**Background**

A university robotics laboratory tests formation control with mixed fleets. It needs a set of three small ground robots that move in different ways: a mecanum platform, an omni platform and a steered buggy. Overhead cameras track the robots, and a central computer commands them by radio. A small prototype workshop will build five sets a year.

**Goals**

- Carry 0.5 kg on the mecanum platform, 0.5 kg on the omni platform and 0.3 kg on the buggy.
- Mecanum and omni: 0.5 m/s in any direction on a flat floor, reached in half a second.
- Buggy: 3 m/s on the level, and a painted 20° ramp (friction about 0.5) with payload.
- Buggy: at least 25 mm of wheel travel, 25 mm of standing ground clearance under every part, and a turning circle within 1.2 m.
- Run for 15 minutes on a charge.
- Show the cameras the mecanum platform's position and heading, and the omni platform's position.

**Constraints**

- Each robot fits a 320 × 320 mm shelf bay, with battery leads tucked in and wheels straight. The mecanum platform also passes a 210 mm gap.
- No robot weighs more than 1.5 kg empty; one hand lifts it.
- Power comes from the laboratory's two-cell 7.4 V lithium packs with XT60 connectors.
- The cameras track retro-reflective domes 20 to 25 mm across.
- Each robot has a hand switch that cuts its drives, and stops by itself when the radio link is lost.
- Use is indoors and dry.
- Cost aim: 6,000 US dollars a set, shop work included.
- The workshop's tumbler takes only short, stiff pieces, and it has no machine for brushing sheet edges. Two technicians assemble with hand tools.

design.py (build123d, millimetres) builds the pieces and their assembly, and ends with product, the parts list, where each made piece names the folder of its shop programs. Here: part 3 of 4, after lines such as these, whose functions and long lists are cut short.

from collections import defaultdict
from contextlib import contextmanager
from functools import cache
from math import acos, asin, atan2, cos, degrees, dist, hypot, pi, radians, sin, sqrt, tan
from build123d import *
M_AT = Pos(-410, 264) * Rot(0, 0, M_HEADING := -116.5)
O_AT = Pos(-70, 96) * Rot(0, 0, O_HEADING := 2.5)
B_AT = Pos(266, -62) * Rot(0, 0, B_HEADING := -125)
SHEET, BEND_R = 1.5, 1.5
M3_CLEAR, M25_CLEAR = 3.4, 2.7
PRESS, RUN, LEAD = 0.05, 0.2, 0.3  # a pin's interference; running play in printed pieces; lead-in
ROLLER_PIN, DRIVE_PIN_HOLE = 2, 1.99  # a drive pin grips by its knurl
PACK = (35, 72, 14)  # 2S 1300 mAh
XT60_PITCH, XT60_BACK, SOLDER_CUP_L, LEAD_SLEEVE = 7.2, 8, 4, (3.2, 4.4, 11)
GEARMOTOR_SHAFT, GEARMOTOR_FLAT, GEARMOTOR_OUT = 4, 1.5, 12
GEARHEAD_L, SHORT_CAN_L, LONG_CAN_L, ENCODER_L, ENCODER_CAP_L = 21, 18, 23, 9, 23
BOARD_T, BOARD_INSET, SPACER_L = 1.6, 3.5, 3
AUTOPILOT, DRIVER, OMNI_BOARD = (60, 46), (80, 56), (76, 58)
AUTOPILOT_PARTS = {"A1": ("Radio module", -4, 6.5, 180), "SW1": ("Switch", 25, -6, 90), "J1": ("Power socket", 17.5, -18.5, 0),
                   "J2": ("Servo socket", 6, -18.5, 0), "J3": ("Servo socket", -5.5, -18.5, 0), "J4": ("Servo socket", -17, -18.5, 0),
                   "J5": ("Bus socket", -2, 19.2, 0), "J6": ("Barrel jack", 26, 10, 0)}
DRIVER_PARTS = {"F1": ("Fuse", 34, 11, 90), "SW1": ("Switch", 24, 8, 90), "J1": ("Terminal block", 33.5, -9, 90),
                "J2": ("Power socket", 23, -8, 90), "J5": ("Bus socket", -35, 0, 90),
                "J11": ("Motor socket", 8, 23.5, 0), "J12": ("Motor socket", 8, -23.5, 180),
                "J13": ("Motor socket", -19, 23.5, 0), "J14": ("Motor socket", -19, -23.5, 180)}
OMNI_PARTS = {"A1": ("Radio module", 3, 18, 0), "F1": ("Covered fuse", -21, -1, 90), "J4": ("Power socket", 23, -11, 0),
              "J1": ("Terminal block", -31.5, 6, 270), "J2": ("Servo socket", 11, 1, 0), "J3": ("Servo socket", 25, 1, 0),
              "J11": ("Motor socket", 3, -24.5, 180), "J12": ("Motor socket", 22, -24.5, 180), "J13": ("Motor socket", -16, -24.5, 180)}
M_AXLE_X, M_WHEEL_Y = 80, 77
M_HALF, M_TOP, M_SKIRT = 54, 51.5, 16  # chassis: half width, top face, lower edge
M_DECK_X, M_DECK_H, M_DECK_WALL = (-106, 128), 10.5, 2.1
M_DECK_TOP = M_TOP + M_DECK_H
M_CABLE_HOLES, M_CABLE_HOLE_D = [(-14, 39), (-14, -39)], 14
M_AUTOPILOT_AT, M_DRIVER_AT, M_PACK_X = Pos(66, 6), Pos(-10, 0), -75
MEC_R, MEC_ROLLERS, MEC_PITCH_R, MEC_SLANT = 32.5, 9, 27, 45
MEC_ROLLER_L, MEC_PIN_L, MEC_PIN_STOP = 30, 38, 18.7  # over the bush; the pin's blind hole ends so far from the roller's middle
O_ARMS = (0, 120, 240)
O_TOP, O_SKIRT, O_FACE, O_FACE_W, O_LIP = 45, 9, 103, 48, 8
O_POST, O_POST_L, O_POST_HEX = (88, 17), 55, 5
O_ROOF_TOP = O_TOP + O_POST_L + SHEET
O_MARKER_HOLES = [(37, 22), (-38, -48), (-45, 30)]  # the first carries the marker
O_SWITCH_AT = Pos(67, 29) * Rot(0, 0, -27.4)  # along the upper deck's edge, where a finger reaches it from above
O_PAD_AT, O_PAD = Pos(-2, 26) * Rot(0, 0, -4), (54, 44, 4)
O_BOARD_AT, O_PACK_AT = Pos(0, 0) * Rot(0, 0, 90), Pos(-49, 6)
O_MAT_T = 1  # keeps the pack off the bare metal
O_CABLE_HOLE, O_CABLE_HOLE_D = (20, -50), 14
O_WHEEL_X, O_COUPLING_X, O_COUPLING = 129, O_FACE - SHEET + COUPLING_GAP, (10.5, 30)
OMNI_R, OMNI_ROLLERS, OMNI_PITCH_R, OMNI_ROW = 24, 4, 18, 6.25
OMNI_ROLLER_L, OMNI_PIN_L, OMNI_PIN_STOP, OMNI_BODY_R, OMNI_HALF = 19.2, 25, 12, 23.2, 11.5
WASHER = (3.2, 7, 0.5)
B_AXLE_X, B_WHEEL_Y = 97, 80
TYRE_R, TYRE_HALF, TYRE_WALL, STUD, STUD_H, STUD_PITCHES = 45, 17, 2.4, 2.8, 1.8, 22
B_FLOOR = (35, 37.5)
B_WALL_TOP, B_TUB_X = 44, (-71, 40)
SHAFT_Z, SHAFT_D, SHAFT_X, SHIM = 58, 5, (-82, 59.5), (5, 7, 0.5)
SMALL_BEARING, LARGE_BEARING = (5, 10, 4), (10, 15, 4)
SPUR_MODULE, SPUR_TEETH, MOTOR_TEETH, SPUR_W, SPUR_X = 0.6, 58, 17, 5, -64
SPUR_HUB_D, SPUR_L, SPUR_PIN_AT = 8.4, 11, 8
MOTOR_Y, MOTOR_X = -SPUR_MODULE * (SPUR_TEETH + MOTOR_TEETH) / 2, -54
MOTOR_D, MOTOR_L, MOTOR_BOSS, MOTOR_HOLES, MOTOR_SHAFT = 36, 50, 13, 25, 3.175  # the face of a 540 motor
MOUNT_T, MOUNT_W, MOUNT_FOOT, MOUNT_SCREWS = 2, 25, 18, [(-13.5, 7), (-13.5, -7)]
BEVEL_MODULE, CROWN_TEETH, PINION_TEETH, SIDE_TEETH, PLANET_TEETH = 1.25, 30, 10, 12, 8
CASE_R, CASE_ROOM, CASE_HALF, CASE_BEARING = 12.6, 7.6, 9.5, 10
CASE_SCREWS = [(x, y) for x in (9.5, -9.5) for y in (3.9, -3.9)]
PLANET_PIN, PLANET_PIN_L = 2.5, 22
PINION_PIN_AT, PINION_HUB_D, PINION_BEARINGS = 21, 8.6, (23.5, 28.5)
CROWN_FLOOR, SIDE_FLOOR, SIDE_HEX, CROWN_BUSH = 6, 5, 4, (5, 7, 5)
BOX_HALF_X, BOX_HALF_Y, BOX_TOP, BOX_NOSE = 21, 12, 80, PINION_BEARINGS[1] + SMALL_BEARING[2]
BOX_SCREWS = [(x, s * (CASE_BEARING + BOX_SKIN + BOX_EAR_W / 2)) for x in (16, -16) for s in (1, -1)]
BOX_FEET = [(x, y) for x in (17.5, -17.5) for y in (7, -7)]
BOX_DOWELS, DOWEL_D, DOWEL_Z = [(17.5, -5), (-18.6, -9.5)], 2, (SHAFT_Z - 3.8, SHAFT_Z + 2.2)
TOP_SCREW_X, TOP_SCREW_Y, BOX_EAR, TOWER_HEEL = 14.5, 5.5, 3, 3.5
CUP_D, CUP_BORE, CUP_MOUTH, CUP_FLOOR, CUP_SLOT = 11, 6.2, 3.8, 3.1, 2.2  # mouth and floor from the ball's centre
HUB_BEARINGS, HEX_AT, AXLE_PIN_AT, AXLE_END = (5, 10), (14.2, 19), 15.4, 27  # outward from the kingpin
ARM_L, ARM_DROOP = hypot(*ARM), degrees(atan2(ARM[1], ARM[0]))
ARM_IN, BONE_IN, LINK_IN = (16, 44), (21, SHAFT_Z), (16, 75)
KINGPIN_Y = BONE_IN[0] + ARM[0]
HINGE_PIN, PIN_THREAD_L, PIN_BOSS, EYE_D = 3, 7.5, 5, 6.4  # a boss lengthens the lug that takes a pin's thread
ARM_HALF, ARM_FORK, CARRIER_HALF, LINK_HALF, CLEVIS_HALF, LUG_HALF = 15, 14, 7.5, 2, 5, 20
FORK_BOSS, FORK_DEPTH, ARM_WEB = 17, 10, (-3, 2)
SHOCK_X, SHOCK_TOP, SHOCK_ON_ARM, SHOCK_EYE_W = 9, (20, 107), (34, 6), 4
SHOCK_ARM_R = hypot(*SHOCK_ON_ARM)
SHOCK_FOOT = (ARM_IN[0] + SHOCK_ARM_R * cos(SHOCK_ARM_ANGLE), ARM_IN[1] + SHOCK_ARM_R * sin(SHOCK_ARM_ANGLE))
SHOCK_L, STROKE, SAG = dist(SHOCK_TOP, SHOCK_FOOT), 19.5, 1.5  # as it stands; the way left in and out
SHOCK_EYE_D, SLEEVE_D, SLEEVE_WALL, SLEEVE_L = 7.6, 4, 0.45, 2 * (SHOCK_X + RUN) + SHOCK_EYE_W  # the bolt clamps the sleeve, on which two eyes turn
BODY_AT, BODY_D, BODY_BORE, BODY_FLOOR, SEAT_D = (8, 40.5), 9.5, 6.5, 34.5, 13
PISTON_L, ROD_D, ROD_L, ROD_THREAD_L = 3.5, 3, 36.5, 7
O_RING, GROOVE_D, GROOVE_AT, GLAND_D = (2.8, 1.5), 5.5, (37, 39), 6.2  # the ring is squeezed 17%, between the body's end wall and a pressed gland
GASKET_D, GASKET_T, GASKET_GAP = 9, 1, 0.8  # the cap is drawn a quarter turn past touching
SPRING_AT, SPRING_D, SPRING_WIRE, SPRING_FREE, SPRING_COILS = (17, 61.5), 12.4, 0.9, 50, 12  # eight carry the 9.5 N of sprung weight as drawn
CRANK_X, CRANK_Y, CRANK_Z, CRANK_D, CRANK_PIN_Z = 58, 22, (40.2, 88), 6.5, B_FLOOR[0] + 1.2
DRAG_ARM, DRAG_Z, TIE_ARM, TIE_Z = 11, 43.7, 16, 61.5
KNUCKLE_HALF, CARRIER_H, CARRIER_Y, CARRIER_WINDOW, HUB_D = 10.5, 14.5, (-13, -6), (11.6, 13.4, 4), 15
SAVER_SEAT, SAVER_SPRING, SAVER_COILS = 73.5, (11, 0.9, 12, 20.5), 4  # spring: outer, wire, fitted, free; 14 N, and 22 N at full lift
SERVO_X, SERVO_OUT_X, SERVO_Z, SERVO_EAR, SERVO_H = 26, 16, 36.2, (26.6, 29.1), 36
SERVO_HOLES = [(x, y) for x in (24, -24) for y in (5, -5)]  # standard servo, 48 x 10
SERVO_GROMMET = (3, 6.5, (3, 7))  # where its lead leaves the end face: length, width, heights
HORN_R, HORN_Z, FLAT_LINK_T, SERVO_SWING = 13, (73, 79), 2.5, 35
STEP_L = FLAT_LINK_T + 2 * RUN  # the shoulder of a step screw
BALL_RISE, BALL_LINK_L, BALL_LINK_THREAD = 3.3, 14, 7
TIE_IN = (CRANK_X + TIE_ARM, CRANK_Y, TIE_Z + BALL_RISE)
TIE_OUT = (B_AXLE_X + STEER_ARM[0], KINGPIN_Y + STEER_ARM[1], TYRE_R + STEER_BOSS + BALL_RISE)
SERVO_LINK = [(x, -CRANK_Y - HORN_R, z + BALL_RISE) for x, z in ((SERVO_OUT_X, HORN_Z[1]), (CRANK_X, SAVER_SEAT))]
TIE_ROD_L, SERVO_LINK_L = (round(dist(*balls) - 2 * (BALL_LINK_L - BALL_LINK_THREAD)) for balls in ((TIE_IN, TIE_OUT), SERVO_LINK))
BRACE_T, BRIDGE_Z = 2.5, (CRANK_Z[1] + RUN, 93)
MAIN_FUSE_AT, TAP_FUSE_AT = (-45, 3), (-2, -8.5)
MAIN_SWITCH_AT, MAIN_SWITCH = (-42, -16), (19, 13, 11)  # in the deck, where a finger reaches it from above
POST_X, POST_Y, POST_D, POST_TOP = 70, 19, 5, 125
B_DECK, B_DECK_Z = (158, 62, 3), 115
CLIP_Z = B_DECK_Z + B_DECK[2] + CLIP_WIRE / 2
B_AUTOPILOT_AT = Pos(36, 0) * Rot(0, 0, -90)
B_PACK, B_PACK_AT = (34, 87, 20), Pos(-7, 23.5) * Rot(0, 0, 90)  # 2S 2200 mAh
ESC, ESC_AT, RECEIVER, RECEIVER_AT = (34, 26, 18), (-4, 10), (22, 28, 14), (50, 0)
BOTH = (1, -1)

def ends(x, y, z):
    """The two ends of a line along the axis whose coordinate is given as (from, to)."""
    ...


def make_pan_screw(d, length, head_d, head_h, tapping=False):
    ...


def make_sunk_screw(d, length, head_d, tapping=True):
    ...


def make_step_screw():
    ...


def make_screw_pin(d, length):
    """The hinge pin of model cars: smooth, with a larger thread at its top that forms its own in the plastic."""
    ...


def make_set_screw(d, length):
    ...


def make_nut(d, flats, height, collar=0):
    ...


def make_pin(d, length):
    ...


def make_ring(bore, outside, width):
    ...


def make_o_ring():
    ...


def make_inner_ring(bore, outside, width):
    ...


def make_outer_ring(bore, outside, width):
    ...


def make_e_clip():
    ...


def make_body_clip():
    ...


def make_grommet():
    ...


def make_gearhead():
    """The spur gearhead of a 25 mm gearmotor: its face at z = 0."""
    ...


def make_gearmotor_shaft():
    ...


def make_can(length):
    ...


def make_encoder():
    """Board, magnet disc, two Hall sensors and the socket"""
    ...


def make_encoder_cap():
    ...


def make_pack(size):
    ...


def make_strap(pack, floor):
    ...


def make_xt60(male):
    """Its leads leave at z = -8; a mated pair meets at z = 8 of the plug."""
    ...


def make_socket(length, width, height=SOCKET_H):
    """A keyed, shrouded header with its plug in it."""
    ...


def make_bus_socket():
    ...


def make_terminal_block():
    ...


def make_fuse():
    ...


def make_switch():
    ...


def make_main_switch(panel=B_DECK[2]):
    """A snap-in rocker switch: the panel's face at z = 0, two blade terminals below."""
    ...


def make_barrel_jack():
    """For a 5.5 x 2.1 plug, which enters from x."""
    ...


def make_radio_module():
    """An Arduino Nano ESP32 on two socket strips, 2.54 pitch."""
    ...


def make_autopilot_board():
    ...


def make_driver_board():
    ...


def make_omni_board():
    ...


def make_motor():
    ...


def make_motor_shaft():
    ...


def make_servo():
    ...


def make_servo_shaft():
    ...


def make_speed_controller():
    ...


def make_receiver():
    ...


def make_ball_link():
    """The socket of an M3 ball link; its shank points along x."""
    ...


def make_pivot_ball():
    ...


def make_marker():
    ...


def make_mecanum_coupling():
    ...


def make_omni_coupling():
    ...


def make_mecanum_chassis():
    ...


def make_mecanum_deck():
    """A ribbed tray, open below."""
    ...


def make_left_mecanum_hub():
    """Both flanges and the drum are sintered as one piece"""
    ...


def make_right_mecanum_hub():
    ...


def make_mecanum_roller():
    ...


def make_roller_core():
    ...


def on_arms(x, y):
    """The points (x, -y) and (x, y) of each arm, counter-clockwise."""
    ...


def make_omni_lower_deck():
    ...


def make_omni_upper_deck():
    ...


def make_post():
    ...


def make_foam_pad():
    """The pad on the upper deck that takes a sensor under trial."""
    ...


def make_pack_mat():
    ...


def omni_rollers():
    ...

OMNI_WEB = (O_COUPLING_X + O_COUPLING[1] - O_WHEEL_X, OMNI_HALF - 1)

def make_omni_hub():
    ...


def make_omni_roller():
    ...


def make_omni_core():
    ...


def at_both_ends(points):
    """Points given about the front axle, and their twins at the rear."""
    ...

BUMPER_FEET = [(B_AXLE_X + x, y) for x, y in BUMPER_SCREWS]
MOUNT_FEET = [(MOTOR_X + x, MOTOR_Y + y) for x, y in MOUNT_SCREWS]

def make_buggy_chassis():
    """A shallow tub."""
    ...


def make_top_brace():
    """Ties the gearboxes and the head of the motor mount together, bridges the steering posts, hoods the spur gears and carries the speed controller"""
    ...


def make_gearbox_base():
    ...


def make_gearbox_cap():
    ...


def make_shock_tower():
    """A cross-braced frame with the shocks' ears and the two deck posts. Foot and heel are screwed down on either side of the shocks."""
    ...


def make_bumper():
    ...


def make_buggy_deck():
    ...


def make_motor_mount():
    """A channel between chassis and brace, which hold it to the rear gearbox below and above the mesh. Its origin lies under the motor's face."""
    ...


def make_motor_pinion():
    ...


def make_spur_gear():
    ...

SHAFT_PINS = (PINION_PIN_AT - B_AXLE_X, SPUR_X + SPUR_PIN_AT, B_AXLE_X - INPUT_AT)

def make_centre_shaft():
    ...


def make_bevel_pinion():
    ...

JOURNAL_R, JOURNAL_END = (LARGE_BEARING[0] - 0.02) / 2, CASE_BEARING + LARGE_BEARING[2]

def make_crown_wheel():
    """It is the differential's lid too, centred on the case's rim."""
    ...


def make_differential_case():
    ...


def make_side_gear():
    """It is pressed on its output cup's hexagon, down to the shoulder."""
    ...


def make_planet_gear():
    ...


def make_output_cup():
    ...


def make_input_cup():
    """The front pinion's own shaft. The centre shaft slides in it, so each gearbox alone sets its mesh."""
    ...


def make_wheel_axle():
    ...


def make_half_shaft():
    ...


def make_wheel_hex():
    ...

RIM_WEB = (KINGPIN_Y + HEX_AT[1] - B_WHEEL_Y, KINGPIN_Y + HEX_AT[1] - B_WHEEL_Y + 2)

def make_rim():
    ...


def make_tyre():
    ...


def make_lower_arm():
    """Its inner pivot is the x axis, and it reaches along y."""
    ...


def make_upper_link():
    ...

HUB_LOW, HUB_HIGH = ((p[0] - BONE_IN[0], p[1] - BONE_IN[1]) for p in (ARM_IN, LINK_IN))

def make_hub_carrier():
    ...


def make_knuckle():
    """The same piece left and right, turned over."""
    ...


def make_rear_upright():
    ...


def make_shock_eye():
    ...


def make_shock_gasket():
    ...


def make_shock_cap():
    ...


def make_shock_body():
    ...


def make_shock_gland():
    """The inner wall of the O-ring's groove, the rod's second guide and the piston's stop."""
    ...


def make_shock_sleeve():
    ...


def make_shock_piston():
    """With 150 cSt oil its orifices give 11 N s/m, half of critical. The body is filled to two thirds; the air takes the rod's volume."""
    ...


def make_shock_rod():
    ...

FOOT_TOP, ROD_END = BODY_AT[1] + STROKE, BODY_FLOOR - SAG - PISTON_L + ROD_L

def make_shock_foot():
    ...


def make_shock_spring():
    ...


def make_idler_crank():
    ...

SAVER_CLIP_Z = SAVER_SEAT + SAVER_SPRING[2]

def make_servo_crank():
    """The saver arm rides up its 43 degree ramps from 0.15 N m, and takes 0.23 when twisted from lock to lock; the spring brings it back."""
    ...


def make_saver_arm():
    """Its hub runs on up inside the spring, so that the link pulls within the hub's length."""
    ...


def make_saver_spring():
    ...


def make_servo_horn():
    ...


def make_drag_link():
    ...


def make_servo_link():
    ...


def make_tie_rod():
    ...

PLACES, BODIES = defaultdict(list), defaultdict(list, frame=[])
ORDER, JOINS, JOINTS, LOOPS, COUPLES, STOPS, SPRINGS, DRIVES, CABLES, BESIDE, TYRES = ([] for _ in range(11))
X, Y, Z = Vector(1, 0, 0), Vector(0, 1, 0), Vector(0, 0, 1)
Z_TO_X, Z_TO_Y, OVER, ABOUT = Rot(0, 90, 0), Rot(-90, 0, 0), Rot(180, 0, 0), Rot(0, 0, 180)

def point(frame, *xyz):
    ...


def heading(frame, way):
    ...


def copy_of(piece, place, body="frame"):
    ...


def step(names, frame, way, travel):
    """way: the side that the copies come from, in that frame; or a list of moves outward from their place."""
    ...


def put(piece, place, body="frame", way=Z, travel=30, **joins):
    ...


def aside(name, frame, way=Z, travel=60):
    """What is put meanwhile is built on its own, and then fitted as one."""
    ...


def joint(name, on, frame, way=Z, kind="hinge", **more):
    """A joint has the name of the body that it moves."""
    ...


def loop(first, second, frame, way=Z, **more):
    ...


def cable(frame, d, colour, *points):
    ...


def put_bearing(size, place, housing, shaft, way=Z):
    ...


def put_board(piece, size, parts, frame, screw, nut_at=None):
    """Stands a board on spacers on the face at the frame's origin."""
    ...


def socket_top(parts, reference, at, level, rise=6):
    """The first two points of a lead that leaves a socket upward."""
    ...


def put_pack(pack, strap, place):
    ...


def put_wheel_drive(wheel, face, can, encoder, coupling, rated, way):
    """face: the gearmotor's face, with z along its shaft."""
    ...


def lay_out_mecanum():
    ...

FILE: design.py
def lay_out_omni():
    with aside("omni platform", O_AT):
        deck = put("Omni lower deck", O_AT)
        BESIDE.append(deck)
        floor, roof = O_AT * Pos(0, 0, O_TOP), O_AT * Pos(0, 0, O_ROOF_TOP)
        put("Grommet", floor * Pos(O_CABLE_HOLE), snap=deck)
        put_board("Omni board", OMNI_BOARD, OMNI_PARTS, floor * O_BOARD_AT, "Screw M2.5x10", -SHEET)
        for n, arm in enumerate(O_ARMS, 1):
            axle = O_AT * Rot(0, 0, arm - 90) * Pos(0, 0, OMNI_R) * Z_TO_Y
            hub = axle * Pos(0, 0, O_WHEEL_X)
            wheel = joint(f"O wheel {n}", "frame", hub)
            put_wheel_drive(wheel, axle * Pos(0, 0, O_FACE - SHEET), "Long", "Encoder cap", "Omni coupling", 0.08, [-(GEARMOTOR_OUT + O_LIP) * Z, 40 * Y])
            with aside(wheel, hub):
                frame = put("Omni hub", hub, wheel)
                for k, place in enumerate(omni_rollers(), 1):
                    roller = joint(f"O wheel {n} roller {k}", wheel, hub * place)
                    with aside(roller, hub * place, X, 20):
                        core = put("Omni core", hub * place * Pos(0, 0, -OMNI_ROLLER_L / 2), roller)
                        put("Omni roller", hub * place, roller, glue=core)
                    put("Knurled pin 2x25", hub * place * Pos(0, 0, OMNI_PIN_STOP) * OVER, wheel, press=frame)
            put("Washer M3", hub * Pos(0, 0, OMNI_WEB[1]), wheel)
            put("Screw M3x8", hub * Pos(0, 0, OMNI_WEB[1] + WASHER[2]), wheel)
        put("Pack mat", floor * O_PACK_AT, glue=deck)
        put_pack("Small pack", "Omni strap", floor * O_PACK_AT * Pos(0, 0, O_MAT_T))
        posts = [at for k, at in enumerate(on_arms(*O_POST)) if k != 1]  # the first arm has one post only
        for at in posts:
            put("Post", floor * Pos(at))
            put("Screw M3x6", floor * Pos(*at, -SHEET) * OVER, travel=40)
        with aside("omni upper deck", O_AT):
            upper = put("Omni upper deck", roof * Pos(0, 0, -SHEET))
            put("Marker", roof * Pos(O_MARKER_HOLES[0]))
            put("Tapping screw 2.9x9.5", roof * Pos(*O_MARKER_HOLES[0], -SHEET) * OVER)
            put("Foam pad", roof * O_PAD_AT, glue=upper)
            put("Omni switch", roof * O_SWITCH_AT, snap=upper)
        for at in posts:
            put("Screw M3x6", roof * Pos(at))


AXLES = {"front": B_AT * Pos(B_AXLE_X, 0), "rear": B_AT * ABOUT * Pos(B_AXLE_X, 0)}
SIDES = {"left": 1, "right": -1}
FORE = {"front": 1, "rear": -1}
FRONT_AXES = ("B steering", "B front left arm", "B front right arm")


def lay_out_differential(end):
    centre = AXLES[end] * Pos(0, 0, SHAFT_Z) * Z_TO_Y
    carrier = joint(f"B {end} differential", "frame", centre, FORE[end] * Z)
    gears, halves = {}, {}
    with aside(carrier, centre, X):
        for s, piece in ((-1, "Differential case"), (1, "Crown wheel")):
            side = "left" if s == FORE[end] else "right"
            out = centre if s > 0 else centre * OVER
            output = joint(f"B {end} {side} output", carrier, centre, FORE[end] * Z)
            with aside(output, centre):
                halves[s] = put(piece, centre, carrier)
                if s > 0:
                    put("Crown bush", centre * Pos(0, 0, JOURNAL_END - CROWN_BUSH[2]), carrier, press=halves[s])
                JOINS.append([put_bearing("Large", out * Pos(0, 0, CASE_BEARING), "frame", carrier)[1], halves[s], "press"])
                cup = put("Output cup", out * Pos(0, 0, BONE_IN[0]) * OVER, output, -Z)
                gears[s] = output, put("Side gear", out, output, -Z, press=cup)
            if s < 0:
                planets = []
                for k, turn in enumerate((-90, 90), 1):
                    place = centre * Rot(turn, 0, 0)
                    name = joint(f"B {end} planet {k}", carrier, place)
                    planets.append((name, copy_of("Planet gear", place, name)))
                    step([planets[-1][1]], centre, Z, 30)
                put("Pin 2.5x22", centre * Z_TO_Y * Pos(0, 0, -PLANET_PIN_L / 2), carrier, press=halves[s])
        for x, y in CASE_SCREWS:
            put("Sunk tapping screw 2.2x9.5", centre * Pos(x, y, CASE_HALF), carrier)
    ratio = FORE[end] * SIDE_TEETH / PLANET_TEETH
    COUPLES.extend({"follows": name, "drive": gears[-1][0], "ratio": ratio, "between": [planet, gears[-1][1]]} for name, planet in planets)
    COUPLES.append({"follows": gears[1][0], "drive": planets[0][0], "ratio": -1 / ratio, "between": [gears[1][1], planets[0][1]]})
    return carrier, halves[1]


def put_centre_shaft(line, shaft):
    steel = put("Centre shaft", line, shaft)
    put("Spur gear", line * Pos(0, 0, SPUR_X), shaft, -Z, 40)
    put("Knurled pin 2x8", line * Pos(-4, 0, SHAFT_PINS[1]) * Z_TO_X, shaft, press=steel)
    put("Knurled pin 2x11", line * Pos(-CUP_D / 2, 0, SHAFT_PINS[2]) * Z_TO_X, shaft, press=steel)
    put("Shim", line * Pos(0, 0, SPUR_X - SHIM[2]), shaft, -Z)
    return steel


def lay_out_gearbox(end, line, shaft):
    axle = AXLES[end]
    apex = axle * Pos(0, 0, SHAFT_Z) * Rot(0, -90, 0) * Rot(0, 0, 90)
    with aside(f"{end} gearbox", axle, X, 20):
        base = put("Gearbox base", axle)
        for x, y in BOX_DOWELS:
            put("Pin 2x6", axle * Pos(x, y, DOWEL_Z[0]), press=base)
        with aside(f"{end} bevel pair", axle):
            carrier, crown = lay_out_differential(end)
            with aside(f"{end} pinion", apex, Z, 20):
                stem = put_centre_shaft(line, shaft) if end == "rear" else put("Input cup", line * Pos(0, 0, SHAFT_PINS[2]), shaft)
                for at in reversed(PINION_BEARINGS):
                    JOINS.append([put_bearing("Small", apex * Pos(0, 0, at), "frame", shaft, -Z)[1], stem, "press"])
                pinion = put("Bevel pinion", apex, shaft, -Z)
                put("Knurled pin 2x8", apex * Pos(-4, 0, PINION_PIN_AT) * Z_TO_X, shaft, press=stem)
        put("Gearbox cap", axle)
        for x, y in BOX_SCREWS:
            put("Tapping screw 2.9x9.5", axle * Pos(x, y, SHAFT_Z + BOX_EAR))
    COUPLES.append({"follows": carrier, "drive": shaft, "ratio": PINION_TEETH / CROWN_TEETH, "between": [crown, pinion]})


def lay_out_drive_line():
    line = B_AT * Pos(0, 0, SHAFT_Z) * Z_TO_X * Rot(0, 0, 90)
    shaft = joint("B centre shaft", "frame", line)
    with aside("drive line", B_AT):
        for end in AXLES:
            lay_out_gearbox(end, line, shaft)
    for at in at_both_ends(BOX_FEET):
        put("Sunk tapping screw 2.9x9.5", B_AT * Pos(*at, B_FLOOR[0]) * OVER)
    face = B_AT * Pos(MOTOR_X, MOTOR_Y, SHAFT_Z) * Rot(0, -90, 0)
    rotor = joint("B motor", "frame", face, -Z)
    with aside("motor", B_AT, [-7.5 * Y, 8 * Z, -3 * Y, 60 * Z]):
        put("Motor mount", B_AT * Pos(MOTOR_X, MOTOR_Y, B_FLOOR[1]))
        gear = face * Pos(0, 0, MOTOR_X - SPUR_X - SPUR_W) * Rot(0, 0, -90)
        motor = [copy_of("Motor", face), copy_of("Motor shaft", face * Rot(0, 0, -90), rotor)]
        step(motor, face, -Z, 30)
        for s in BOTH:
            put("Screw M3x6", face * Pos(s * MOTOR_HOLES / 2, 0, MOUNT_T))
        pinion = put("Motor pinion", gear, rotor)
        put("Set screw M2.5x3", gear * Pos(4.25, 0, SPUR_PIN_AT) * Z_TO_X, rotor)
    for x, y in MOUNT_FEET:
        put("Sunk screw M3x10", B_AT * Pos(x, y, B_FLOOR[0]) * OVER)
        put("Lock nut M3", B_AT * Pos(x, y, B_FLOOR[1] + MOUNT_T), way=[5.7 * Z, -40 * Y])
    COUPLES.append({"follows": rotor, "drive": shaft, "ratio": -SPUR_TEETH / MOTOR_TEETH, "between": [pinion, "Spur gear-1"]})
    DRIVES.append({"joint": shaft, "by": motor, "rated": 0.1, "peak": 0.47, "speed": 20200})  # 5.3 m/s without load; the tyres slip at 0.22 N m


def lay_out_bellcranks(chassis):
    pivots = {side: B_AT * Pos(CRANK_X, s * CRANK_Y) for side, s in SIDES.items()}
    for pivot in pivots.values():
        put("Pin 3x55", pivot * Pos(0, 0, CRANK_PIN_Z), press=chassis)
    level = DRAG_Z - FLAT_LINK_T - RUN
    swing = {"range": [-SERVO_SWING, SERVO_SWING]}
    with aside("bellcranks", B_AT):
        cranks = {side: joint(f"B {side} bellcrank", "frame", pivot * Pos(0, 0, TIE_Z), **swing) for side, pivot in pivots.items()}
        crank = put("Servo crank", pivots["right"], cranks["right"])
        put("Saver arm", pivots["right"], cranks["right"])
        put("Saver spring", pivots["right"] * Pos(0, 0, SAVER_SEAT), cranks["right"])
        put("E-clip", pivots["right"] * Pos(0, 0, SAVER_CLIP_Z) * ABOUT, cranks["right"], -Y, snap=crank)
        link = joint("B drag link", cranks["right"], pivots["right"] * Pos(DRAG_ARM, 0, level + 1), **swing)
        put("Drag link", pivots["right"] * Pos(DRAG_ARM, 0, level) * Rot(0, 0, 90), link, -Z)
        put("Idler crank", pivots["left"], cranks["left"])
        for side, pivot in pivots.items():
            put("Step screw", pivot * Pos(DRAG_ARM, 0, level - RUN) * OVER, cranks[side])
        loop(link, cranks["left"], pivots["left"] * Pos(DRAG_ARM, 0, level + 1))


def lay_out_servo():
    base, axis = B_AT * Pos(SERVO_X, -CRANK_Y, SERVO_Z), B_AT * Pos(SERVO_OUT_X, -CRANK_Y)
    horn = joint("B steering", "frame", axis * Pos(0, 0, SERVO_Z + SERVO_H), after=dict.fromkeys(FRONT_AXES[1:], 0), range=[-SERVO_SWING, SERVO_SWING])
    servo = [copy_of("Servo", base), copy_of("Servo shaft", axis * Pos(0, 0, SERVO_Z + SERVO_H), horn)]
    step(servo, base, [(B_WALL_TOP - SERVO_Z + 0.5) * Z, -50 * Y], 0)
    for x, y in SERVO_HOLES:
        put("Tapping screw 2.9x9.5", base * Pos(x, y, SERVO_EAR[1]))
    put("Servo horn", axis, horn)
    put("Screw M3x6", axis * Pos(0, 0, HORN_Z[1]), horn)
    DRIVES.append({"joint": horn, "by": servo, "rated": 0.2, "peak": 0.4, "speed": 330})


def arm_angle(shock_length):
    """The angle at the arm's inner pivot between the two ends of its shocks."""
    mast = dist(ARM_IN, SHOCK_TOP)
    return degrees(acos((mast**2 + SHOCK_ARM_R**2 - shock_length**2) / (2 * mast * SHOCK_ARM_R)))


def shock_angle(shock_length):
    mast = dist(ARM_IN, SHOCK_TOP)
    return degrees(acos((mast**2 + shock_length**2 - SHOCK_ARM_R**2) / (2 * mast * shock_length)))


REBOUND, BUMP = (round(arm_angle(SHOCK_L) - arm_angle(SHOCK_L - way), 2) for way in (-SAG, STROKE))
SHOCK_SWING = [round(shock_angle(SHOCK_L - way) - shock_angle(SHOCK_L), 2) for way in (-SAG, STROKE)]
SHOCK_LEAN = degrees(atan2(SHOCK_FOOT[0] - SHOCK_TOP[0], SHOCK_TOP[1] - SHOCK_FOOT[1]))


def lay_out_shock(name, corner, x, arm):
    top = corner * Pos(x, *SHOCK_TOP) * Rot(180 + SHOCK_LEAN, 0, 0)
    shock = joint(name, "frame", top, X, range=SHOCK_SWING)
    rod = joint(f"{name} rod", shock, top * Pos(0, 0, BODY_FLOOR), -Z, "slide", range=[-SAG, STROKE])
    with aside(name, corner, [X * x / 2, 90 * Z]):
        body = put("Shock body", top, shock)
        put("O-ring", top * Pos(0, 0, sum(GROOVE_AT) / 2), shock, -Z, 35)
        gland = put("Shock gland", top * Pos(0, 0, BODY_FLOOR), shock, -Z, 35, press=body)
        with aside(rod, top, -Z, 70):
            put("Shock rod", top * Pos(0, 0, ROD_END - ROD_L), rod)
            piston = put("Shock piston", top * Pos(0, 0, ROD_END - ROD_L), rod, -Z)
        put("Shock gasket", top * Pos(0, 0, BODY_AT[0] - GASKET_GAP), shock, -Z)
        put("Shock eye", top, shock, -Z)
        put("Shock cap", top * Rot(0, 0, 30), shock, -Z)
        spring = put("Shock spring", top * Pos(0, 0, SPRING_AT[0]), travel=60)
        foot = put("Shock foot", top, rod)
    loop(rod, arm, top * Pos(0, 0, SHOCK_L), X)
    SPRINGS.append({"copy": spring, "from": [shock, point(top, 0, 0, SPRING_AT[0])], "to": [rod, point(top, 0, 0, SPRING_AT[1])]})
    STOPS.extend([{"joint": rod, "at": -SAG, "between": [piston, gland]}, {"joint": rod, "at": STROKE, "between": [foot, body]}])


def lay_out_rod(name, piece, length, first, second, balls):
    """A threaded rod with a ball link at each end, from a ball on the first body to one on the second."""
    near, far = map(Vector, balls)
    along = (far - near).normalized()
    upright = along.cross(Z).cross(along)
    rod = joint(name, first, B_AT * Pos(near), Z, "ball", range={"tilt": [-38, 38], "lean": [-38, 38], "turn": [-45, 45]})
    with aside(rod, B_AT, Z, 60):
        put(piece, B_AT * Location(Plane((near + far - along * length) / 2, z_dir=along)), rod)
        for at, way, body in ((near, along, first), (far, -along, second)):
            socket = B_AT * Location(Plane(at, way, upright))
            step([copy_of("Ball link", socket, rod), copy_of("Pivot ball", B_AT * Pos(at), body)], socket, -X, 15)
    for at, body in ((near, first), (far, second)):
        put("Tapping screw 2.2x13", B_AT * Pos(at + Z * BALL_RISE), body)
    loop(rod, second, B_AT * Pos(far), type="ball")


def lay_out_corner(end, side):
    s, name = SIDES[side], f"B {end} {side}"
    corner = B_AT * Pos(FORE[end] * B_AXLE_X, 0) * Rot(0, 0, 90 - 90 * s)
    low, middle, high = (corner * Pos(0, *at) * Rot(ARM_DROOP, 0, 0) for at in (ARM_IN, BONE_IN, LINK_IN))
    hub = corner * Pos(0, KINGPIN_Y, TYRE_R)
    axle = hub * Z_TO_Y
    held = {other: 0 for other in FRONT_AXES if end == "front" and other != f"{name} arm"}
    arm = joint(f"{name} arm", "frame", low, X, range=[REBOUND, BUMP], lifted=True, after=held)
    carrier = joint(f"{name} hub", arm, hub * Pos(0, *HUB_LOW), X, range=[-BUMP, -REBOUND])
    link = joint(f"{name} link", "frame", high, X, range=[REBOUND, BUMP])
    knuckle = joint(f"{name} kingpin", carrier, hub, range=sorted([-25 * s, 31 * s])) if end == "front" else carrier
    wheel = joint(f"{name} wheel", knuckle, axle * Pos(0, 0, HUB_BEARINGS[1]), s * Z)
    shaft = joint(f"{name} half shaft", f"{name} output", middle, Y, "ball", range={"tilt": [-36, 36], "lean": [-22, 22], "turn": [-5, 5]})
    loop(link, carrier, hub * Pos(0, *HUB_HIGH), X)
    loop(wheel, shaft, hub, X, type="slot", along=heading(hub, Y))

    outward = Rot(0, 90 * FORE[end] * s, 0)
    put("Lower arm", low, arm, Y)
    put("Screw pin 3x45", low * outward * Pos(0, 0, LUG_HALF + PIN_BOSS), travel=50)
    with aside(shaft, corner, Y):
        bone = put("Half shaft", middle * Z_TO_Y, shaft)
        for y in (0, ARM_L):
            drive_pin = put("Knurled pin 2x11", middle * Pos(-CUP_D / 2, y) * Z_TO_X, shaft, press=bone)
    with aside(carrier, corner, Y):
        housing = put("Knuckle" if end == "front" else "Rear upright", hub * Rot(0, 180 * (end == "front" and s < 0), 0), knuckle)
        inboard = put_bearing("Small", axle * Pos(0, 0, HUB_BEARINGS[0]), knuckle, wheel, -Z)
        stub = put("Wheel axle", axle, wheel, -Z, 40)  # a tube through the empty outboard seat backs the inner ring
        outboard = put_bearing("Small", axle * Pos(0, 0, HUB_BEARINGS[1]), knuckle, wheel)  # by both rings at once, with cup and housing on the anvil
        for outer, inner in (inboard, outboard):
            JOINS.extend([[outer, housing, "press"], [inner, stub, "press"]])
        put("Pin 2x10", axle * Pos(-5, 0, AXLE_PIN_AT) * Z_TO_X, wheel, travel=12)
        put("Wheel hex", axle, wheel)
        if end == "front":
            put("Hub carrier", hub, carrier, -Y)
            for turn in (Pos(), OVER):
                put("Step screw", hub * turn * Pos(0, 0, KNUCKLE_HALF + STEP_L), knuckle)
    put("Screw pin 3x29", hub * Pos(FORK_BOSS, *HUB_LOW) * Z_TO_X, arm)
    put("Upper link", high, link, [6 * Z + 3 * Y, 60 * Y])
    put("Screw pin 3x15", high * outward * Pos(0, 0, CLEVIS_HALF + PIN_BOSS))
    put("Screw pin 3x15", hub * Pos(CLEVIS_HALF + PIN_BOSS, *HUB_HIGH) * Z_TO_X, carrier)
    if end == "front":
        lay_out_rod(f"B {side} tie rod", "Tie rod", TIE_ROD_L, f"B {side} bellcrank", knuckle, [(x, s * y, z) for x, y, z in (TIE_IN, TIE_OUT)])
    COUPLES.extend({"follows": wheel, "drive": drive, "ratio": 1, "between": [stub, drive_pin]} for drive in (f"{name} output", f"B {end} differential"))
    return name, corner, arm, wheel


def lay_out_buggy():
    chassis = put("Buggy chassis", B_AT)
    lay_out_servo()
    lay_out_bellcranks(chassis)
    lay_out_rod("B servo link", "Servo link", SERVO_LINK_L, "B steering", "B right bellcrank", SERVO_LINK)
    lay_out_drive_line()
    put_pack("Large pack", "Buggy strap", B_AT * Pos(0, 0, B_FLOOR[1]) * B_PACK_AT)
    brace = put("Top brace", B_AT)
    for x, y in MOUNT_FEET:
        put("Tapping screw 2.9x9.5", B_AT * Pos(x, y, BOX_TOP + BRACE_T))
    put("Speed controller", B_AT * Pos(*ESC_AT, BOX_TOP + BRACE_T), glue=brace)  # this, fuses and receiver sit on adhesive tape
    put("Main fuse", B_AT * Pos(*MAIN_FUSE_AT, BOX_TOP + BRACE_T), glue=brace)
    put("Tap fuse", B_AT * Pos(*TAP_FUSE_AT, BOX_TOP + BRACE_T), glue=brace)
    corners = [lay_out_corner(end, side) for end in AXLES for side in SIDES]
    towers = []
    for axle in AXLES.values():
        towers.append(put("Shock tower", axle))
        for s in BOTH:
            put("Tapping screw 2.9x9.5", axle * Pos(TOP_SCREW_X, s * TOP_SCREW_Y, BOX_TOP + BRACE_T))
            put("Tapping screw 2.9x13", axle * Pos(-TOP_SCREW_X, s * TOP_SCREW_Y, BOX_TOP + BRACE_T + TOWER_HEEL))
    for (name, corner, arm, wheel), outward in zip(corners, (1, -1, -1, 1)):
        for k, s in enumerate(BOTH, 1):
            lay_out_shock(f"{name} shock {k}", corner, s * SHOCK_X, arm)
        grip = SLEEVE_L / 2
        for at, body, clear in ((SHOCK_TOP, "frame", 30), (SHOCK_FOOT, arm, -30)):
            bolt = corner * Pos(0, *at) * Rot(0, 90 * outward, 0)
            put("Shock sleeve", bolt * Pos(0, 0, -grip), body)
            put("Screw M3x30", bolt * Pos(0, 0, grip), body, travel=35)
            step([copy_of("Lock nut M3", bolt * OVER * Pos(0, 0, grip), body)], corner, [-7.9 * outward * X, clear * Z + 6 * Y], 0)
    put("Bumper", AXLES["front"], way=X)
    for x, y in BUMPER_FEET:
        put("Sunk tapping screw 2.9x9.5", B_AT * Pos(x, y, B_FLOOR[0]) * OVER)
    for name, corner, arm, wheel in corners:
        centre = corner * Pos(0, B_WHEEL_Y, TYRE_R) * Z_TO_Y
        with aside(wheel, centre):
            rim = put("Rim", centre, wheel)
            TYRES.append([wheel, put("Tyre", centre * Rot(0, 0, 90), wheel, -Z, 40, glue=rim)])
        put("Lock nut M4", centre * Pos(0, 0, RIM_WEB[1]), wheel)
    level = B_AT * Pos(0, 0, B_DECK_Z)
    with aside("buggy deck", B_AT):
        deck = put("Buggy deck", level)
        put_board("Autopilot board", AUTOPILOT, AUTOPILOT_PARTS, level * Pos(0, 0, B_DECK[2]) * B_AUTOPILOT_AT, "Screw M2.5x12", -B_DECK[2])
        put("Receiver", level * Pos(RECEIVER_AT) * OVER, glue=deck)
        put("Main switch", level * Pos(*MAIN_SWITCH_AT, B_DECK[2]), snap=deck)
    for axle, tower in zip(AXLES.values(), towers):
        for s in BOTH:
            put("Body clip", axle * Pos(POST_X - B_AXLE_X, s * POST_Y, CLIP_Z) * Rot(90 + 90 * s, 0, 0), way=-Y, clamp=tower)


def pair(frame, d, apart, *points, tails=((), ())):
    """A red and a black lead side by side."""
    for s, colour, tail in zip(BOTH, ("red", "black"), tails):
        cable(frame, d, colour, *(Vector(p) + Vector(apart) * s for p in points), *tail)


def facing(at, way, across):
    return Location(Plane(at, Vector(way).cross(across).cross(Vector(way)), way))


def hang(piece, frame, at, way, across=Z, comes=Z):
    return put(piece, frame * facing(at, way, across), way=comes)


def hang_xt60_plug(frame, at, way, across=Z):
    """A sleeve is shrunk on each solder cup. Gives the plug, and the last points of its red and its black lead."""
    plug = hang("XT60 plug", frame, at, way, across)
    cups = [facing(at, way, across) * Pos(s * XT60_PITCH / 2, 0, -XT60_BACK) * OVER for s in BOTH]
    for cup in cups:
        put("Lead sleeve", frame * cup, travel=5, press=plug)
    return plug, *([(cup * Pos(0, 0, back)).position for back in (LEAD_SLEEVE[2] + 2, LEAD_SLEEVE[2] - 1, SOLDER_CUP_L)] for cup in cups)


def put_battery_plugs(name, frame, at, way, across, strap, comes):
    """A mated pair on the pack's strap, whose loop face holds a self-adhesive hook patch under the plug. Gives the last points of the plug's leads."""
    at = Vector(at)
    with aside(name, frame, comes):
        plug, *tails = hang_xt60_plug(frame, at, way, across)
        socket = hang("XT60 socket", frame, at + way * 8, -way, across, -Z)
        JOINS.extend([[plug, socket, "press"], [plug, strap, "glue"]])  # the pair is held by its sprung contacts, and on the strap by the patch
    return tails


def lay_out_mecanum_cables():
    autopilot = lambda reference, rise=6: socket_top(AUTOPILOT_PARTS, reference, M_AUTOPILOT_AT, M_DECK_TOP, rise)
    driver = lambda reference, rise=6: socket_top(DRIVER_PARTS, reference, M_DRIVER_AT, M_DECK_TOP, rise)
    encoder_y = M_HALF - SHEET - GEARHEAD_L - SHORT_CAN_L - 4.5
    for reference, fore, s, colour, arch in (("J11", 1, 1, "#77777a", [(-2, 32, 93), (-9, 44, 92)]), ("J12", 1, -1, "black", [(-7, -31, 92)]),
                                             ("J13", -1, 1, "#a02028", [(-44, 25, 85), (-60, 28, 91), (-32, 33, 104), (-19, 38, 94)]),
                                             ("J14", -1, -1, "black", [(-48, -18, 93), (-86, -12, 97), (-118, -18, 89), (-86, -38, 86), (-34, -40, 93)])):
        x, y = M_CABLE_HOLES[0][0] + 2.5 * fore, s * M_CABLE_HOLES[0][1]
        cable(M_AT, 2.4, colour, *driver(reference), *arch, (x, y, 80), (x, y, M_TOP - 6), (x + 14 * fore, 30 * s, 28),
              (50 * fore, s * encoder_y, MEC_R - 8), ((M_AXLE_X - 7) * fore, s * encoder_y, MEC_R - 8))
    cable(M_AT, 1, "#9a7468", *(p - 6 * X for p in autopilot("J5")), (78, 18, 90), (92, 10, 101), (63, 4, 107), (18, -2, 101), (-26, 4, 90), *(p + 6 * Y for p in reversed(driver("J5"))))
    cable(M_AT, 2, "black", *autopilot("J5", 2), (76, 31, 80), (96, 33, 68), (107, 16, 64), (103, -14, 64), (100, -36, 65), (102, -48, 72), (101, -49, 88),
          (72, -42, 105), (34, -35, 117), (-10, -26, 108), (-38, -8, 97), *reversed(driver("J5")))
    for colour, y in (("yellow", 0.8), ("green", -0.8)):
        cable(M_AT, 1.4, colour, *(Vector(p) + Y * y for p in (*autopilot("J1", 3), (66, -2, 84), (46, 2, 94), *reversed(driver("J2")))))
    tails = put_battery_plugs("mecanum battery plugs", M_AT, (-68, -4, 81), Y, X, "Mecanum strap-1", Z)
    pair(M_AT, 3.4, (1.9, 0, 0), (-66, PACK[1] / 2, 68), (-66, 43, 69), (-66.5, 47, 76), (-67, 41, 83), (-68, 28, 82.5),
         tails=[[(x, 18, 81), (x, 12, 81)] for x in (-64.4, -71.6)])
    routes = ([(28.4, -11.54, 70.6), (31, -11.54, 70.8), (32.5, -20, 70), (28, -31, 68), (15, -31.5, 66), (-15, -31.5, 65.5), (-48, -32, 70), (-58, -35, 79), (-64.4, -32, 82)],
              [(28.4, -6.46, 70.6), (31, -6.46, 70.8), (36.5, -14, 71), (36, -28, 70), (24, -35, 68), (-15, -35, 67), (-48, -36, 68), (-62, -40, 75), (-71, -36, 81)])
    for colour, route, tail in zip(("red", "black"), routes, tails):
        cable(M_AT, 3, colour, *route, *tail)
    JOINS.append([hang("Balance plug", M_AT, (-85, 6, 79.5), -Y, X, Y), "Mecanum strap-1", "glue"])
    pair(M_AT, 1.4, (0.7, 0, 0), (-86, PACK[1] / 2, 69), (-86, 43, 70), (-85.5, 46, 76), (-85, 41, 82), (-85, 26, 81), (-85, 6, 79.5))


def lay_out_omni_cables():
    board = lambda reference: socket_top(OMNI_PARTS, reference, O_BOARD_AT, O_TOP, 2)
    tail = O_FACE - SHEET - GEARHEAD_L - LONG_CAN_L - ENCODER_CAP_L - 1.5
    hole_x, hole_y = O_CABLE_HOLE

    def down(reference, dx, dy, rise):
        start, x, y = board(reference), hole_x + dx, hole_y + dy
        return [*start, (start[0].X + dx - 6, start[0].Y - 9, rise), (x - 4, y + 9, rise - 5), (x, y, O_TOP + 5), (x, y, O_TOP - 4)]

    motor = lambda arm: [Vector(tail - gap, 0, OMNI_R - 5.5).rotate(Axis.Z, arm) for gap in (5, 0)]
    cable(O_AT, 2.4, "#a02028", *down("J11", 2.2, 2.4, 66), (32, -44, 35), (60, -34, 41), (78, -25, 40), (70, -16, 35), (50, -16, 28), (36, -16, 17),
          (24, -10, 15), *motor(0))
    cable(O_AT, 2.4, "black", *down("J12", -2.2, 2.4, 68), (12, -36, 35), (-2, -10, 30), *motor(120))
    cable(O_AT, 2.4, "black", *down("J13", 0, -3, 63.5))
    hang("Encoder connector", O_AT, (hole_x, hole_y - 3, O_TOP - 4), -Z, X)
    cable(O_AT, 2.4, "black", (hole_x, hole_y - 3, O_TOP - 15), (17, -50, 22), (4, -26, 18), (-6, -19, 18), *motor(240))
    for reference, arch, way in (("J2", [(12, -6, 62), (30, -21, 60), (50, -22, 67), (88, -22, 75), (107, -20, 63)], (0.7, 0, -0.7)),
                                 ("J3", [(14, 33, 64), (32, 30, 55), (39, 14, 62), (44, -8, 84), (62, -20, 92)], (0.9, -0.4, 0))):
        cable(O_AT, 1.8, "#e8e4da", *board(reference), *arch)
        hang("Sensor plug", O_AT, arch[-1], way, Y, -X)
    blades = [[(O_SWITCH_AT * Pos(3.5 * s, 0, O_ROOF_TOP - MAIN_SWITCH[2] - back)).position for back in (12, 6)] for s in (-1, 1)]
    pair(O_AT, 1.2, (0, 0.8, 0), *board("J4"), (12, 24, 70), (30, 30, 77), (50, 32, 76), tails=blades)
    tails = put_battery_plugs("omni battery plugs", O_AT, (-47, 10, 65), -Y, -X, "Omni strap-1", [5 * Z, -80 * X])
    routes = ([(-8.54, -36.4, 53.6), (-8.6, -41, 54.5), (-17, -46, 60), (-27, -40, 66), (-29.5, -28, 67), (-29.5, 0, 66.5), (-30, 27, 67), (-40, 41, 66.5)],
              [(-3.46, -36.4, 53.6), (-3.8, -43, 54.5), (-17, -51, 60), (-31, -43, 66.5), (-33.5, -28, 67), (-33.5, 0, 66.5), (-33.5, 27, 67), (-38.5, 35.5, 66)])
    for colour, route, tail in zip(("red", "black"), routes, tails):
        cable(O_AT, 3, colour, *route, *tail)
    pair(O_AT, 3.4, (-1.9, 0, 0), (-56, -30, 52), (-56, -37, 53), (-54, -40.5, 59.5), (-50.5, -35, 66.5), (-47.5, -22, 66.5),
         tails=[[(x, -11, 65), (x, -6, 65)] for x in (-50.6, -43.4)])
    JOINS.append([hang("Balance plug", O_AT, (-61, 0, 63.5), Y, X, -Y), "Omni strap-1", "glue"])
    pair(O_AT, 1.4, (0.7, 0, 0), (-63, -30, 49), (-63, -37, 50), (-62.5, -40, 56), (-62, -35, 65), (-61, -18, 65), (-61, 0, 63.5))

def lay_out_buggy_cables():
    board = lambda reference, rise=8: socket_top(AUTOPILOT_PARTS, reference, B_AUTOPILOT_AT, B_DECK_Z + B_DECK[2], rise)
    front, back, side = ESC_AT[0] + ESC[0] / 2, ESC_AT[0] - ESC[0] / 2, ESC_AT[1] + ESC[1] / 2
    grommet = Vector(SERVO_X - 20 - SERVO_GROMMET[0], -CRANK_Y, SERVO_Z + sum(SERVO_GROMMET[2]) / 2)
    hang("Inline connector", B_AT, (-12, 42, 130), (-0.6, 0, -0.8), Y)
    for colour, y in (("#6a3a28", 1.3), ("black", 0), ("#e07a30", -1.3)):  # ground, 5 V, pulse
        cable(B_AT, 1.2, colour, *(Vector(p) + Y * y for p in (*board("J4"), (23, 15, 155), (14, 21, 163), (-3, 39, 145), (-12, 42, 130))))
        to_servo = ((-28.8, 42, 107.6), (-32, 36, 103), (-27, 10, 104), (-22, -26, 94), (-6, -40, 78), (3, -41, 56), (0, -35, 44))
        cable(B_AT, 1.2, colour, *(Vector(p) + X * y for p in to_servo), grommet + (y / 2 - 4, -4 - y / 2, 0), grommet - Y * y)
    for colour, z in (("white", 0.6), ("#b0502c", -0.6)):
        arch = ((25, 8, 147), (28, 38, 136), (17, 46, 112), (34, 42, 95), (44, 37, 82), (38, 33, 76), (30, 20, 86), (front, 16, 88))
        cable(B_AT, 1.2, colour, *board("J2"), *(Vector(p) + Z * z for p in arch))
    (tap_x, tap_y), feed = TAP_FUSE_AT, (*board("J1", 2), (17, -28, 135), (16, -36, 124), (17, -34, 108), (17, -20, 95))
    cable(B_AT, 2.6, "red", (back + 3, ESC_AT[1] - ESC[1] / 2, 87), (back + 5, tap_y + 1, 87), (tap_x - 8, tap_y, 87))
    cable(B_AT, 1.4, "red", *(Vector(p) - X * 0.7 for p in feed), (tap_x + 14, tap_y - 1, 88), (tap_x + 8, tap_y, 87))
    cable(B_AT, 1.4, "black", *(Vector(p) + X * 0.7 for p in feed), (front + 6, -3, 89), (front, 2, 88))
    cable(B_AT, 1.6, "black", *board("J3"), (26, -10, 151), (29, -31, 138), (30, -35, 116), (29, -18, 108), (31, -3, 108), (RECEIVER_AT[0] - RECEIVER[0] / 2 + 2, 0, 108))
    for colour, s in (("red", 1), ("black", -1)):
        y, z = MOTOR_Y - 12, SHAFT_Z + 8 * s
        cable(B_AT, 2.6, colour, (back, 6 - 3 * s, 88), (back - 9 + 2 * s, -2, 89), (-28 + 2 * s, -26, 86), (-22, -46, z + 10), (-11, -49, z), (MOTOR_X + MOTOR_L + 2, y - 7, z), (MOTOR_X + MOTOR_L + 2, y, z))
    red, black = put_battery_plugs("buggy battery plugs", B_AT, (-3, 21, 62.5), -X, Y, "Buggy strap-1", Y + Z)
    fuse_x, fuse_y = MAIN_FUSE_AT
    blades = [Vector(MAIN_SWITCH_AT[0] + 3.5 * s, MAIN_SWITCH_AT[1], B_DECK_Z + B_DECK[2] - MAIN_SWITCH[2] - 6) for s in BOTH]
    cable(B_AT, 3, "red", (back, 13, 91), (back - 7, 11, 93), (-31, -2, 95), (-34, -12, 95), blades[0])
    cable(B_AT, 3, "red", blades[1], (-50, -16, 93), (-60, -11, 88), (-61, -1, 87), (fuse_x - 8, fuse_y, 87))
    cable(B_AT, 3, "red", (fuse_x + 8, fuse_y, 87), (fuse_x + 13, fuse_y + 5, 87), (-33, 20, 86), (-29, 32, 79), (-10, 35, 71), (14, 35, 65), (23, 29.8, 63), *red)
    cable(B_AT, 3, "black", (back, side - 4, 89), (-26, 22, 89.5), (-27, 31, 86), (-19, 39, 78), (0, 40, 71), (17, 40, 66), (29.5, 28, 63.5), *black)
    pair(B_AT, 3, (0, 0.9, 1.4), (B_PACK_AT.position.X - B_PACK[1] / 2, 27, 50), (-57, 27, 50.5), (-60, 26.5, 57), (-53, 25, 64), (-36, 22, 64),
         tails=[[(-24, y, 62.5), (-19, y, 62.5)] for y in (24.6, 17.4)])


# ---------------------------------------------------------------- the parts list
SHORT_GEARMOTOR = "DC gear motor 25GA-310 7.4 V 34:1 290 rpm, 1.4 A stall, with Hall encoder"
LONG_GEARMOTOR = "DC gear motor 25GA-370 7.4 V 34:1 290 rpm, 1.9 A stall, with Hall encoder"
BUGGY_MOTOR = "brushed DC motor 540, 45 turns, 7.4 V, 11500 rpm, 25 A stall"
STEERING_SERVO = "standard servo 5 V 0.4 N m with potentiometer"
ROD_END_UNIT = "nylon ball link, self-locking M3, with 6 mm pivot ball"


def made(name, material, finish, **more):
    return name, {"folder": name.lower().replace(" ", "_"), "material": material, "finish": finish, **more}


def bought(name, what, **more):
    return name, {"bought": what, **more}


def tapped(d, line, pitch=None, male=False):
    start, end = ends(*line)
    return {"male": male, "d": d, "pitch": pitch or {2.5: 0.45, 3: 0.5, 4: 0.7}[d], "from": list(start), "to": list(end)}


def formation(distance, steering=0, bump=0):
    move = {"B centre shaft": degrees(distance / TYRE_R) * CROWN_TEETH / PINION_TEETH, "B steering": steering}
    ahead, aside_ = (distance * f(radians(B_HEADING - M_HEADING)) for f in (cos, sin))
    for end, fore in FORE.items():
        for side, s in SIDES.items():
            move[f"B {end} {side} arm"] = bump * (fore + s == 2)
            move[f"M {end} {side} wheel"] = degrees((ahead - fore * s * aside_) / MEC_R)
    for n, arm in enumerate(O_ARMS, 1):
        move[f"O wheel {n}"] = degrees(distance * sin(radians(O_HEADING + arm - B_HEADING)) / OMNI_R)
    return {name: round(angle) for name, angle in move.items()}


if __name__ == "__main__":
    lay_out_buggy()
    lay_out_mecanum()
    lay_out_omni()
    lay_out_buggy_cables()
    lay_out_mecanum_cables()
    lay_out_omni_cables()

    buggy_chassis = make_buggy_chassis()
    pin_3x55 = make_pin(3, 55)
    servo_crank = make_servo_crank()
    saver_arm = make_saver_arm()
    saver_spring = make_saver_spring()
    e_clip = make_e_clip()
    drag_link = make_drag_link()
    idler_crank = make_idler_crank()
    step_screw = make_step_screw()
    gearbox_base = make_gearbox_base()
    pin_2x6 = make_pin(DOWEL_D, DOWEL_Z[1] - DOWEL_Z[0])
    sunk_tapping_screw_2_9x9_5 = make_sunk_screw(2.9, 9.5, 5.5)
    centre_shaft = make_centre_shaft()
    input_cup = make_input_cup()
    spur_gear = make_spur_gear()
    shim = make_ring(*SHIM)
    knurled_pin_2x8 = make_pin(2, 8)
    small_bearing_outer_ring = make_outer_ring(*SMALL_BEARING)
    small_bearing_inner_ring = make_inner_ring(*SMALL_BEARING)
    bevel_pinion = make_bevel_pinion()
    differential_case = make_differential_case()
    large_bearing_outer_ring = make_outer_ring(*LARGE_BEARING)
    large_bearing_inner_ring = make_inner_ring(*LARGE_BEARING)
    output_cup = make_output_cup()
    side_gear = make_side_gear()
    pin_2_5x22 = make_pin(PLANET_PIN, PLANET_PIN_L)
    planet_gear = make_planet_gear()
    crown_wheel = make_crown_wheel()
    crown_bush = make_ring(CROWN_BUSH[0], CROWN_BUSH[1] + 0.03, CROWN_BUSH[2])
    sunk_tapping_screw_2_2x9_5 = make_sunk_screw(2.2, 9.5, 3.8)
    gearbox_cap = make_gearbox_cap()
    tapping_screw_2_9x9_5 = make_pan_screw(2.9, 9.5, 5.5, 2.4, True)
    tapping_screw_2_9x13 = make_pan_screw(2.9, 13, 5.5, 2.4, True)
    motor_mount = make_motor_mount()
    motor = make_motor()
    motor_shaft = make_motor_shaft()
    screw_m3x6 = make_pan_screw(3, 6, 5.6, 2.4)
    motor_pinion = make_motor_pinion()
    set_screw_m2_5x3 = make_set_screw(2.5, 3)
    sunk_screw_m3x10 = make_sunk_screw(3, 10, 6.72, False)
    lock_nut_m3 = make_nut(3, 5.5, 2.4, 1.6)
    servo = make_servo()
    servo_shaft = make_servo_shaft()
    servo_horn = make_servo_horn()
    servo_link = make_servo_link()
    large_pack = make_pack(B_PACK)
    buggy_strap = make_strap(B_PACK, B_FLOOR[1] - B_FLOOR[0])
    top_brace = make_top_brace()
    speed_controller = make_speed_controller()
    main_fuse = make_fuse()
    tap_fuse = make_fuse()
    main_switch = make_main_switch()
    lower_arm = make_lower_arm()
    screw_pin_3x45 = make_screw_pin(HINGE_PIN, 45)
    half_shaft = make_half_shaft()
    knurled_pin_2x11 = make_pin(2, CUP_D)
    knuckle = make_knuckle()
    wheel_axle = make_wheel_axle()
    pin_2x10 = make_pin(2, 10)
    wheel_hex = make_wheel_hex()
    hub_carrier = make_hub_carrier()
    screw_pin_3x29 = make_screw_pin(HINGE_PIN, 29)
    upper_link = make_upper_link()
    screw_pin_3x15 = make_screw_pin(HINGE_PIN, 15)
    tie_rod = make_tie_rod()
    ball_link = make_ball_link()
    pivot_ball = make_pivot_ball()
    tapping_screw_2_2x13 = make_pan_screw(2.2, 13, 4.2, 1.8, True)
    rear_upright = make_rear_upright()
    shock_tower = make_shock_tower()
    shock_body = make_shock_body()
    shock_gland = make_shock_gland()
    o_ring = make_o_ring()
    shock_rod = make_shock_rod()
    shock_piston = make_shock_piston()
    shock_gasket = make_shock_gasket()
    shock_eye = make_shock_eye()
    shock_cap = make_shock_cap()
    shock_spring = make_shock_spring()
    shock_foot = make_shock_foot()
    shock_sleeve = make_shock_sleeve()
    screw_m3x30 = make_pan_screw(3, 30, 5.6, 2.4)
    bumper = make_bumper()
    rim = make_rim()
    tyre = make_tyre()
    lock_nut_m4 = make_nut(4, 7, 3.2, 1.8)
    buggy_deck = make_buggy_deck()
    spacer = make_ring(M25_CLEAR, 5, SPACER_L)
    autopilot_board = make_autopilot_board()
    radio_module = make_radio_module()
    switch = make_switch()
    power_socket = make_socket(7.4, 5.8)
    servo_socket = make_socket(9.9, 5.8)
    bus_socket = make_bus_socket()
    barrel_jack = make_barrel_jack()
    screw_m2_5x12 = make_pan_screw(2.5, 12, 5, 2.1)
    lock_nut_m2_5 = make_nut(2.5, 5, 2, 0.75)
    receiver = make_receiver()
    body_clip = make_body_clip()
    mecanum_chassis = make_mecanum_chassis()
    grommet = make_grommet()
    short_gearhead = make_gearhead()
    short_motor_can = make_can(SHORT_CAN_L)
    encoder = make_encoder()
    short_gearmotor_shaft = make_gearmotor_shaft()
    screw_m3x5 = make_pan_screw(3, 5, 5.6, 2.4)
    mecanum_coupling = make_mecanum_coupling()
    set_screw_m3x4 = make_set_screw(3, 4)
    left_mecanum_hub = make_left_mecanum_hub()
    roller_core = make_roller_core()
    mecanum_roller = make_mecanum_roller()
    knurled_pin_2x38 = make_pin(ROLLER_PIN, MEC_PIN_L)
    screw_m3x8 = make_pan_screw(3, 8, 5.6, 2.4)
    right_mecanum_hub = make_right_mecanum_hub()
    mecanum_deck = make_mecanum_deck()
    marker = make_marker()
    tapping_screw_2_2x9_5 = make_pan_screw(2.2, 9.5, 4.2, 1.8, True)
    driver_board = make_driver_board()
    fuse = make_fuse()
    terminal_block = make_terminal_block()
    motor_socket = make_socket(13.9, 4.5)
    small_pack = make_pack(PACK)
    mecanum_strap = make_strap(PACK, M_DECK_WALL)
    screw_m3x18 = make_pan_screw(3, 18, 5.6, 2.4)
    omni_lower_deck = make_omni_lower_deck()
    omni_board = make_omni_board()
    covered_fuse = make_fuse()
    screw_m2_5x10 = make_pan_screw(2.5, 10, 5, 2.1)
    long_gearhead = make_gearhead()
    long_motor_can = make_can(LONG_CAN_L)
    encoder_cap = make_encoder_cap()
    long_gearmotor_shaft = make_gearmotor_shaft()
    omni_coupling = make_omni_coupling()
    omni_hub = make_omni_hub()
    omni_roller = make_omni_roller()
    omni_core = make_omni_core()
    washer_m3 = make_ring(*WASHER)
    knurled_pin_2x25 = make_pin(ROLLER_PIN, OMNI_PIN_L)
    pack_mat = make_pack_mat()
    omni_strap = make_strap(PACK, SHEET + O_MAT_T)
    post = make_post()
    omni_upper_deck = make_omni_upper_deck()
    omni_switch = make_main_switch(SHEET)
    foam_pad = make_foam_pad()
    inline_connector = make_socket(8, 3.5, 28)
    xt60_plug = make_xt60(True)
    lead_sleeve = make_ring(*LEAD_SLEEVE)
    xt60_socket = make_xt60(False)
    encoder_connector = make_socket(14, 5, 11)
    sensor_plug = make_socket(5.5, 3.2, 6)
    balance_plug = make_socket(9.8, 5, 12)

    assembly = Compound(children=[
        *[place * buggy_chassis for place in PLACES["Buggy chassis"]],  # Buggy chassis
        *[place * pin_3x55 for place in PLACES["Pin 3x55"]],  # Pin 3x55
        *[place * servo_crank for place in PLACES["Servo crank"]],  # Servo crank
        *[place * saver_arm for place in PLACES["Saver arm"]],  # Saver arm
        *[place * saver_spring for place in PLACES["Saver spring"]],  # Saver spring
        *[place * e_clip for place in PLACES["E-clip"]],  # E-clip
        *[place * drag_link for place in PLACES["Drag link"]],  # Drag link
        *[place * idler_crank for place in PLACES["Idler crank"]],  # Idler crank
        *[place * step_screw for place in PLACES["Step screw"]],  # Step screw
        *[place * gearbox_base for place in PLACES["Gearbox base"]],  # Gearbox base
        *[place * pin_2x6 for place in PLACES["Pin 2x6"]],  # Pin 2x6
        *[place * sunk_tapping_screw_2_9x9_5 for place in PLACES["Sunk tapping screw 2.9x9.5"]],  # Sunk tapping screw 2.9x9.5
        *[place * centre_shaft for place in PLACES["Centre shaft"]],  # Centre shaft
        *[place * input_cup for place in PLACES["Input cup"]],  # Input cup
        *[place * spur_gear for place in PLACES["Spur gear"]],  # Spur gear
        *[place * shim for place in PLACES["Shim"]],  # Shim
        *[place * knurled_pin_2x8 for place in PLACES["Knurled pin 2x8"]],  # Knurled pin 2x8
        *[place * small_bearing_outer_ring for place in PLACES["Small bearing outer ring"]],  # Small bearing outer ring
        *[place * small_bearing_inner_ring for place in PLACES["Small bearing inner ring"]],  # Small bearing inner ring
        *[place * bevel_pinion for place in PLACES["Bevel pinion"]],  # Bevel pinion
        *[place * differential_case for place in PLACES["Differential case"]],  # Differential case
        *[place * large_bearing_outer_ring for place in PLACES["Large bearing outer ring"]],  # Large bearing outer ring
        *[place * large_bearing_inner_ring for place in PLACES["Large bearing inner ring"]],  # Large bearing inner ring
        *[place * output_cup for place in PLACES["Output cup"]],  # Output cup
        *[place * side_gear for place in PLACES["Side gear"]],  # Side gear
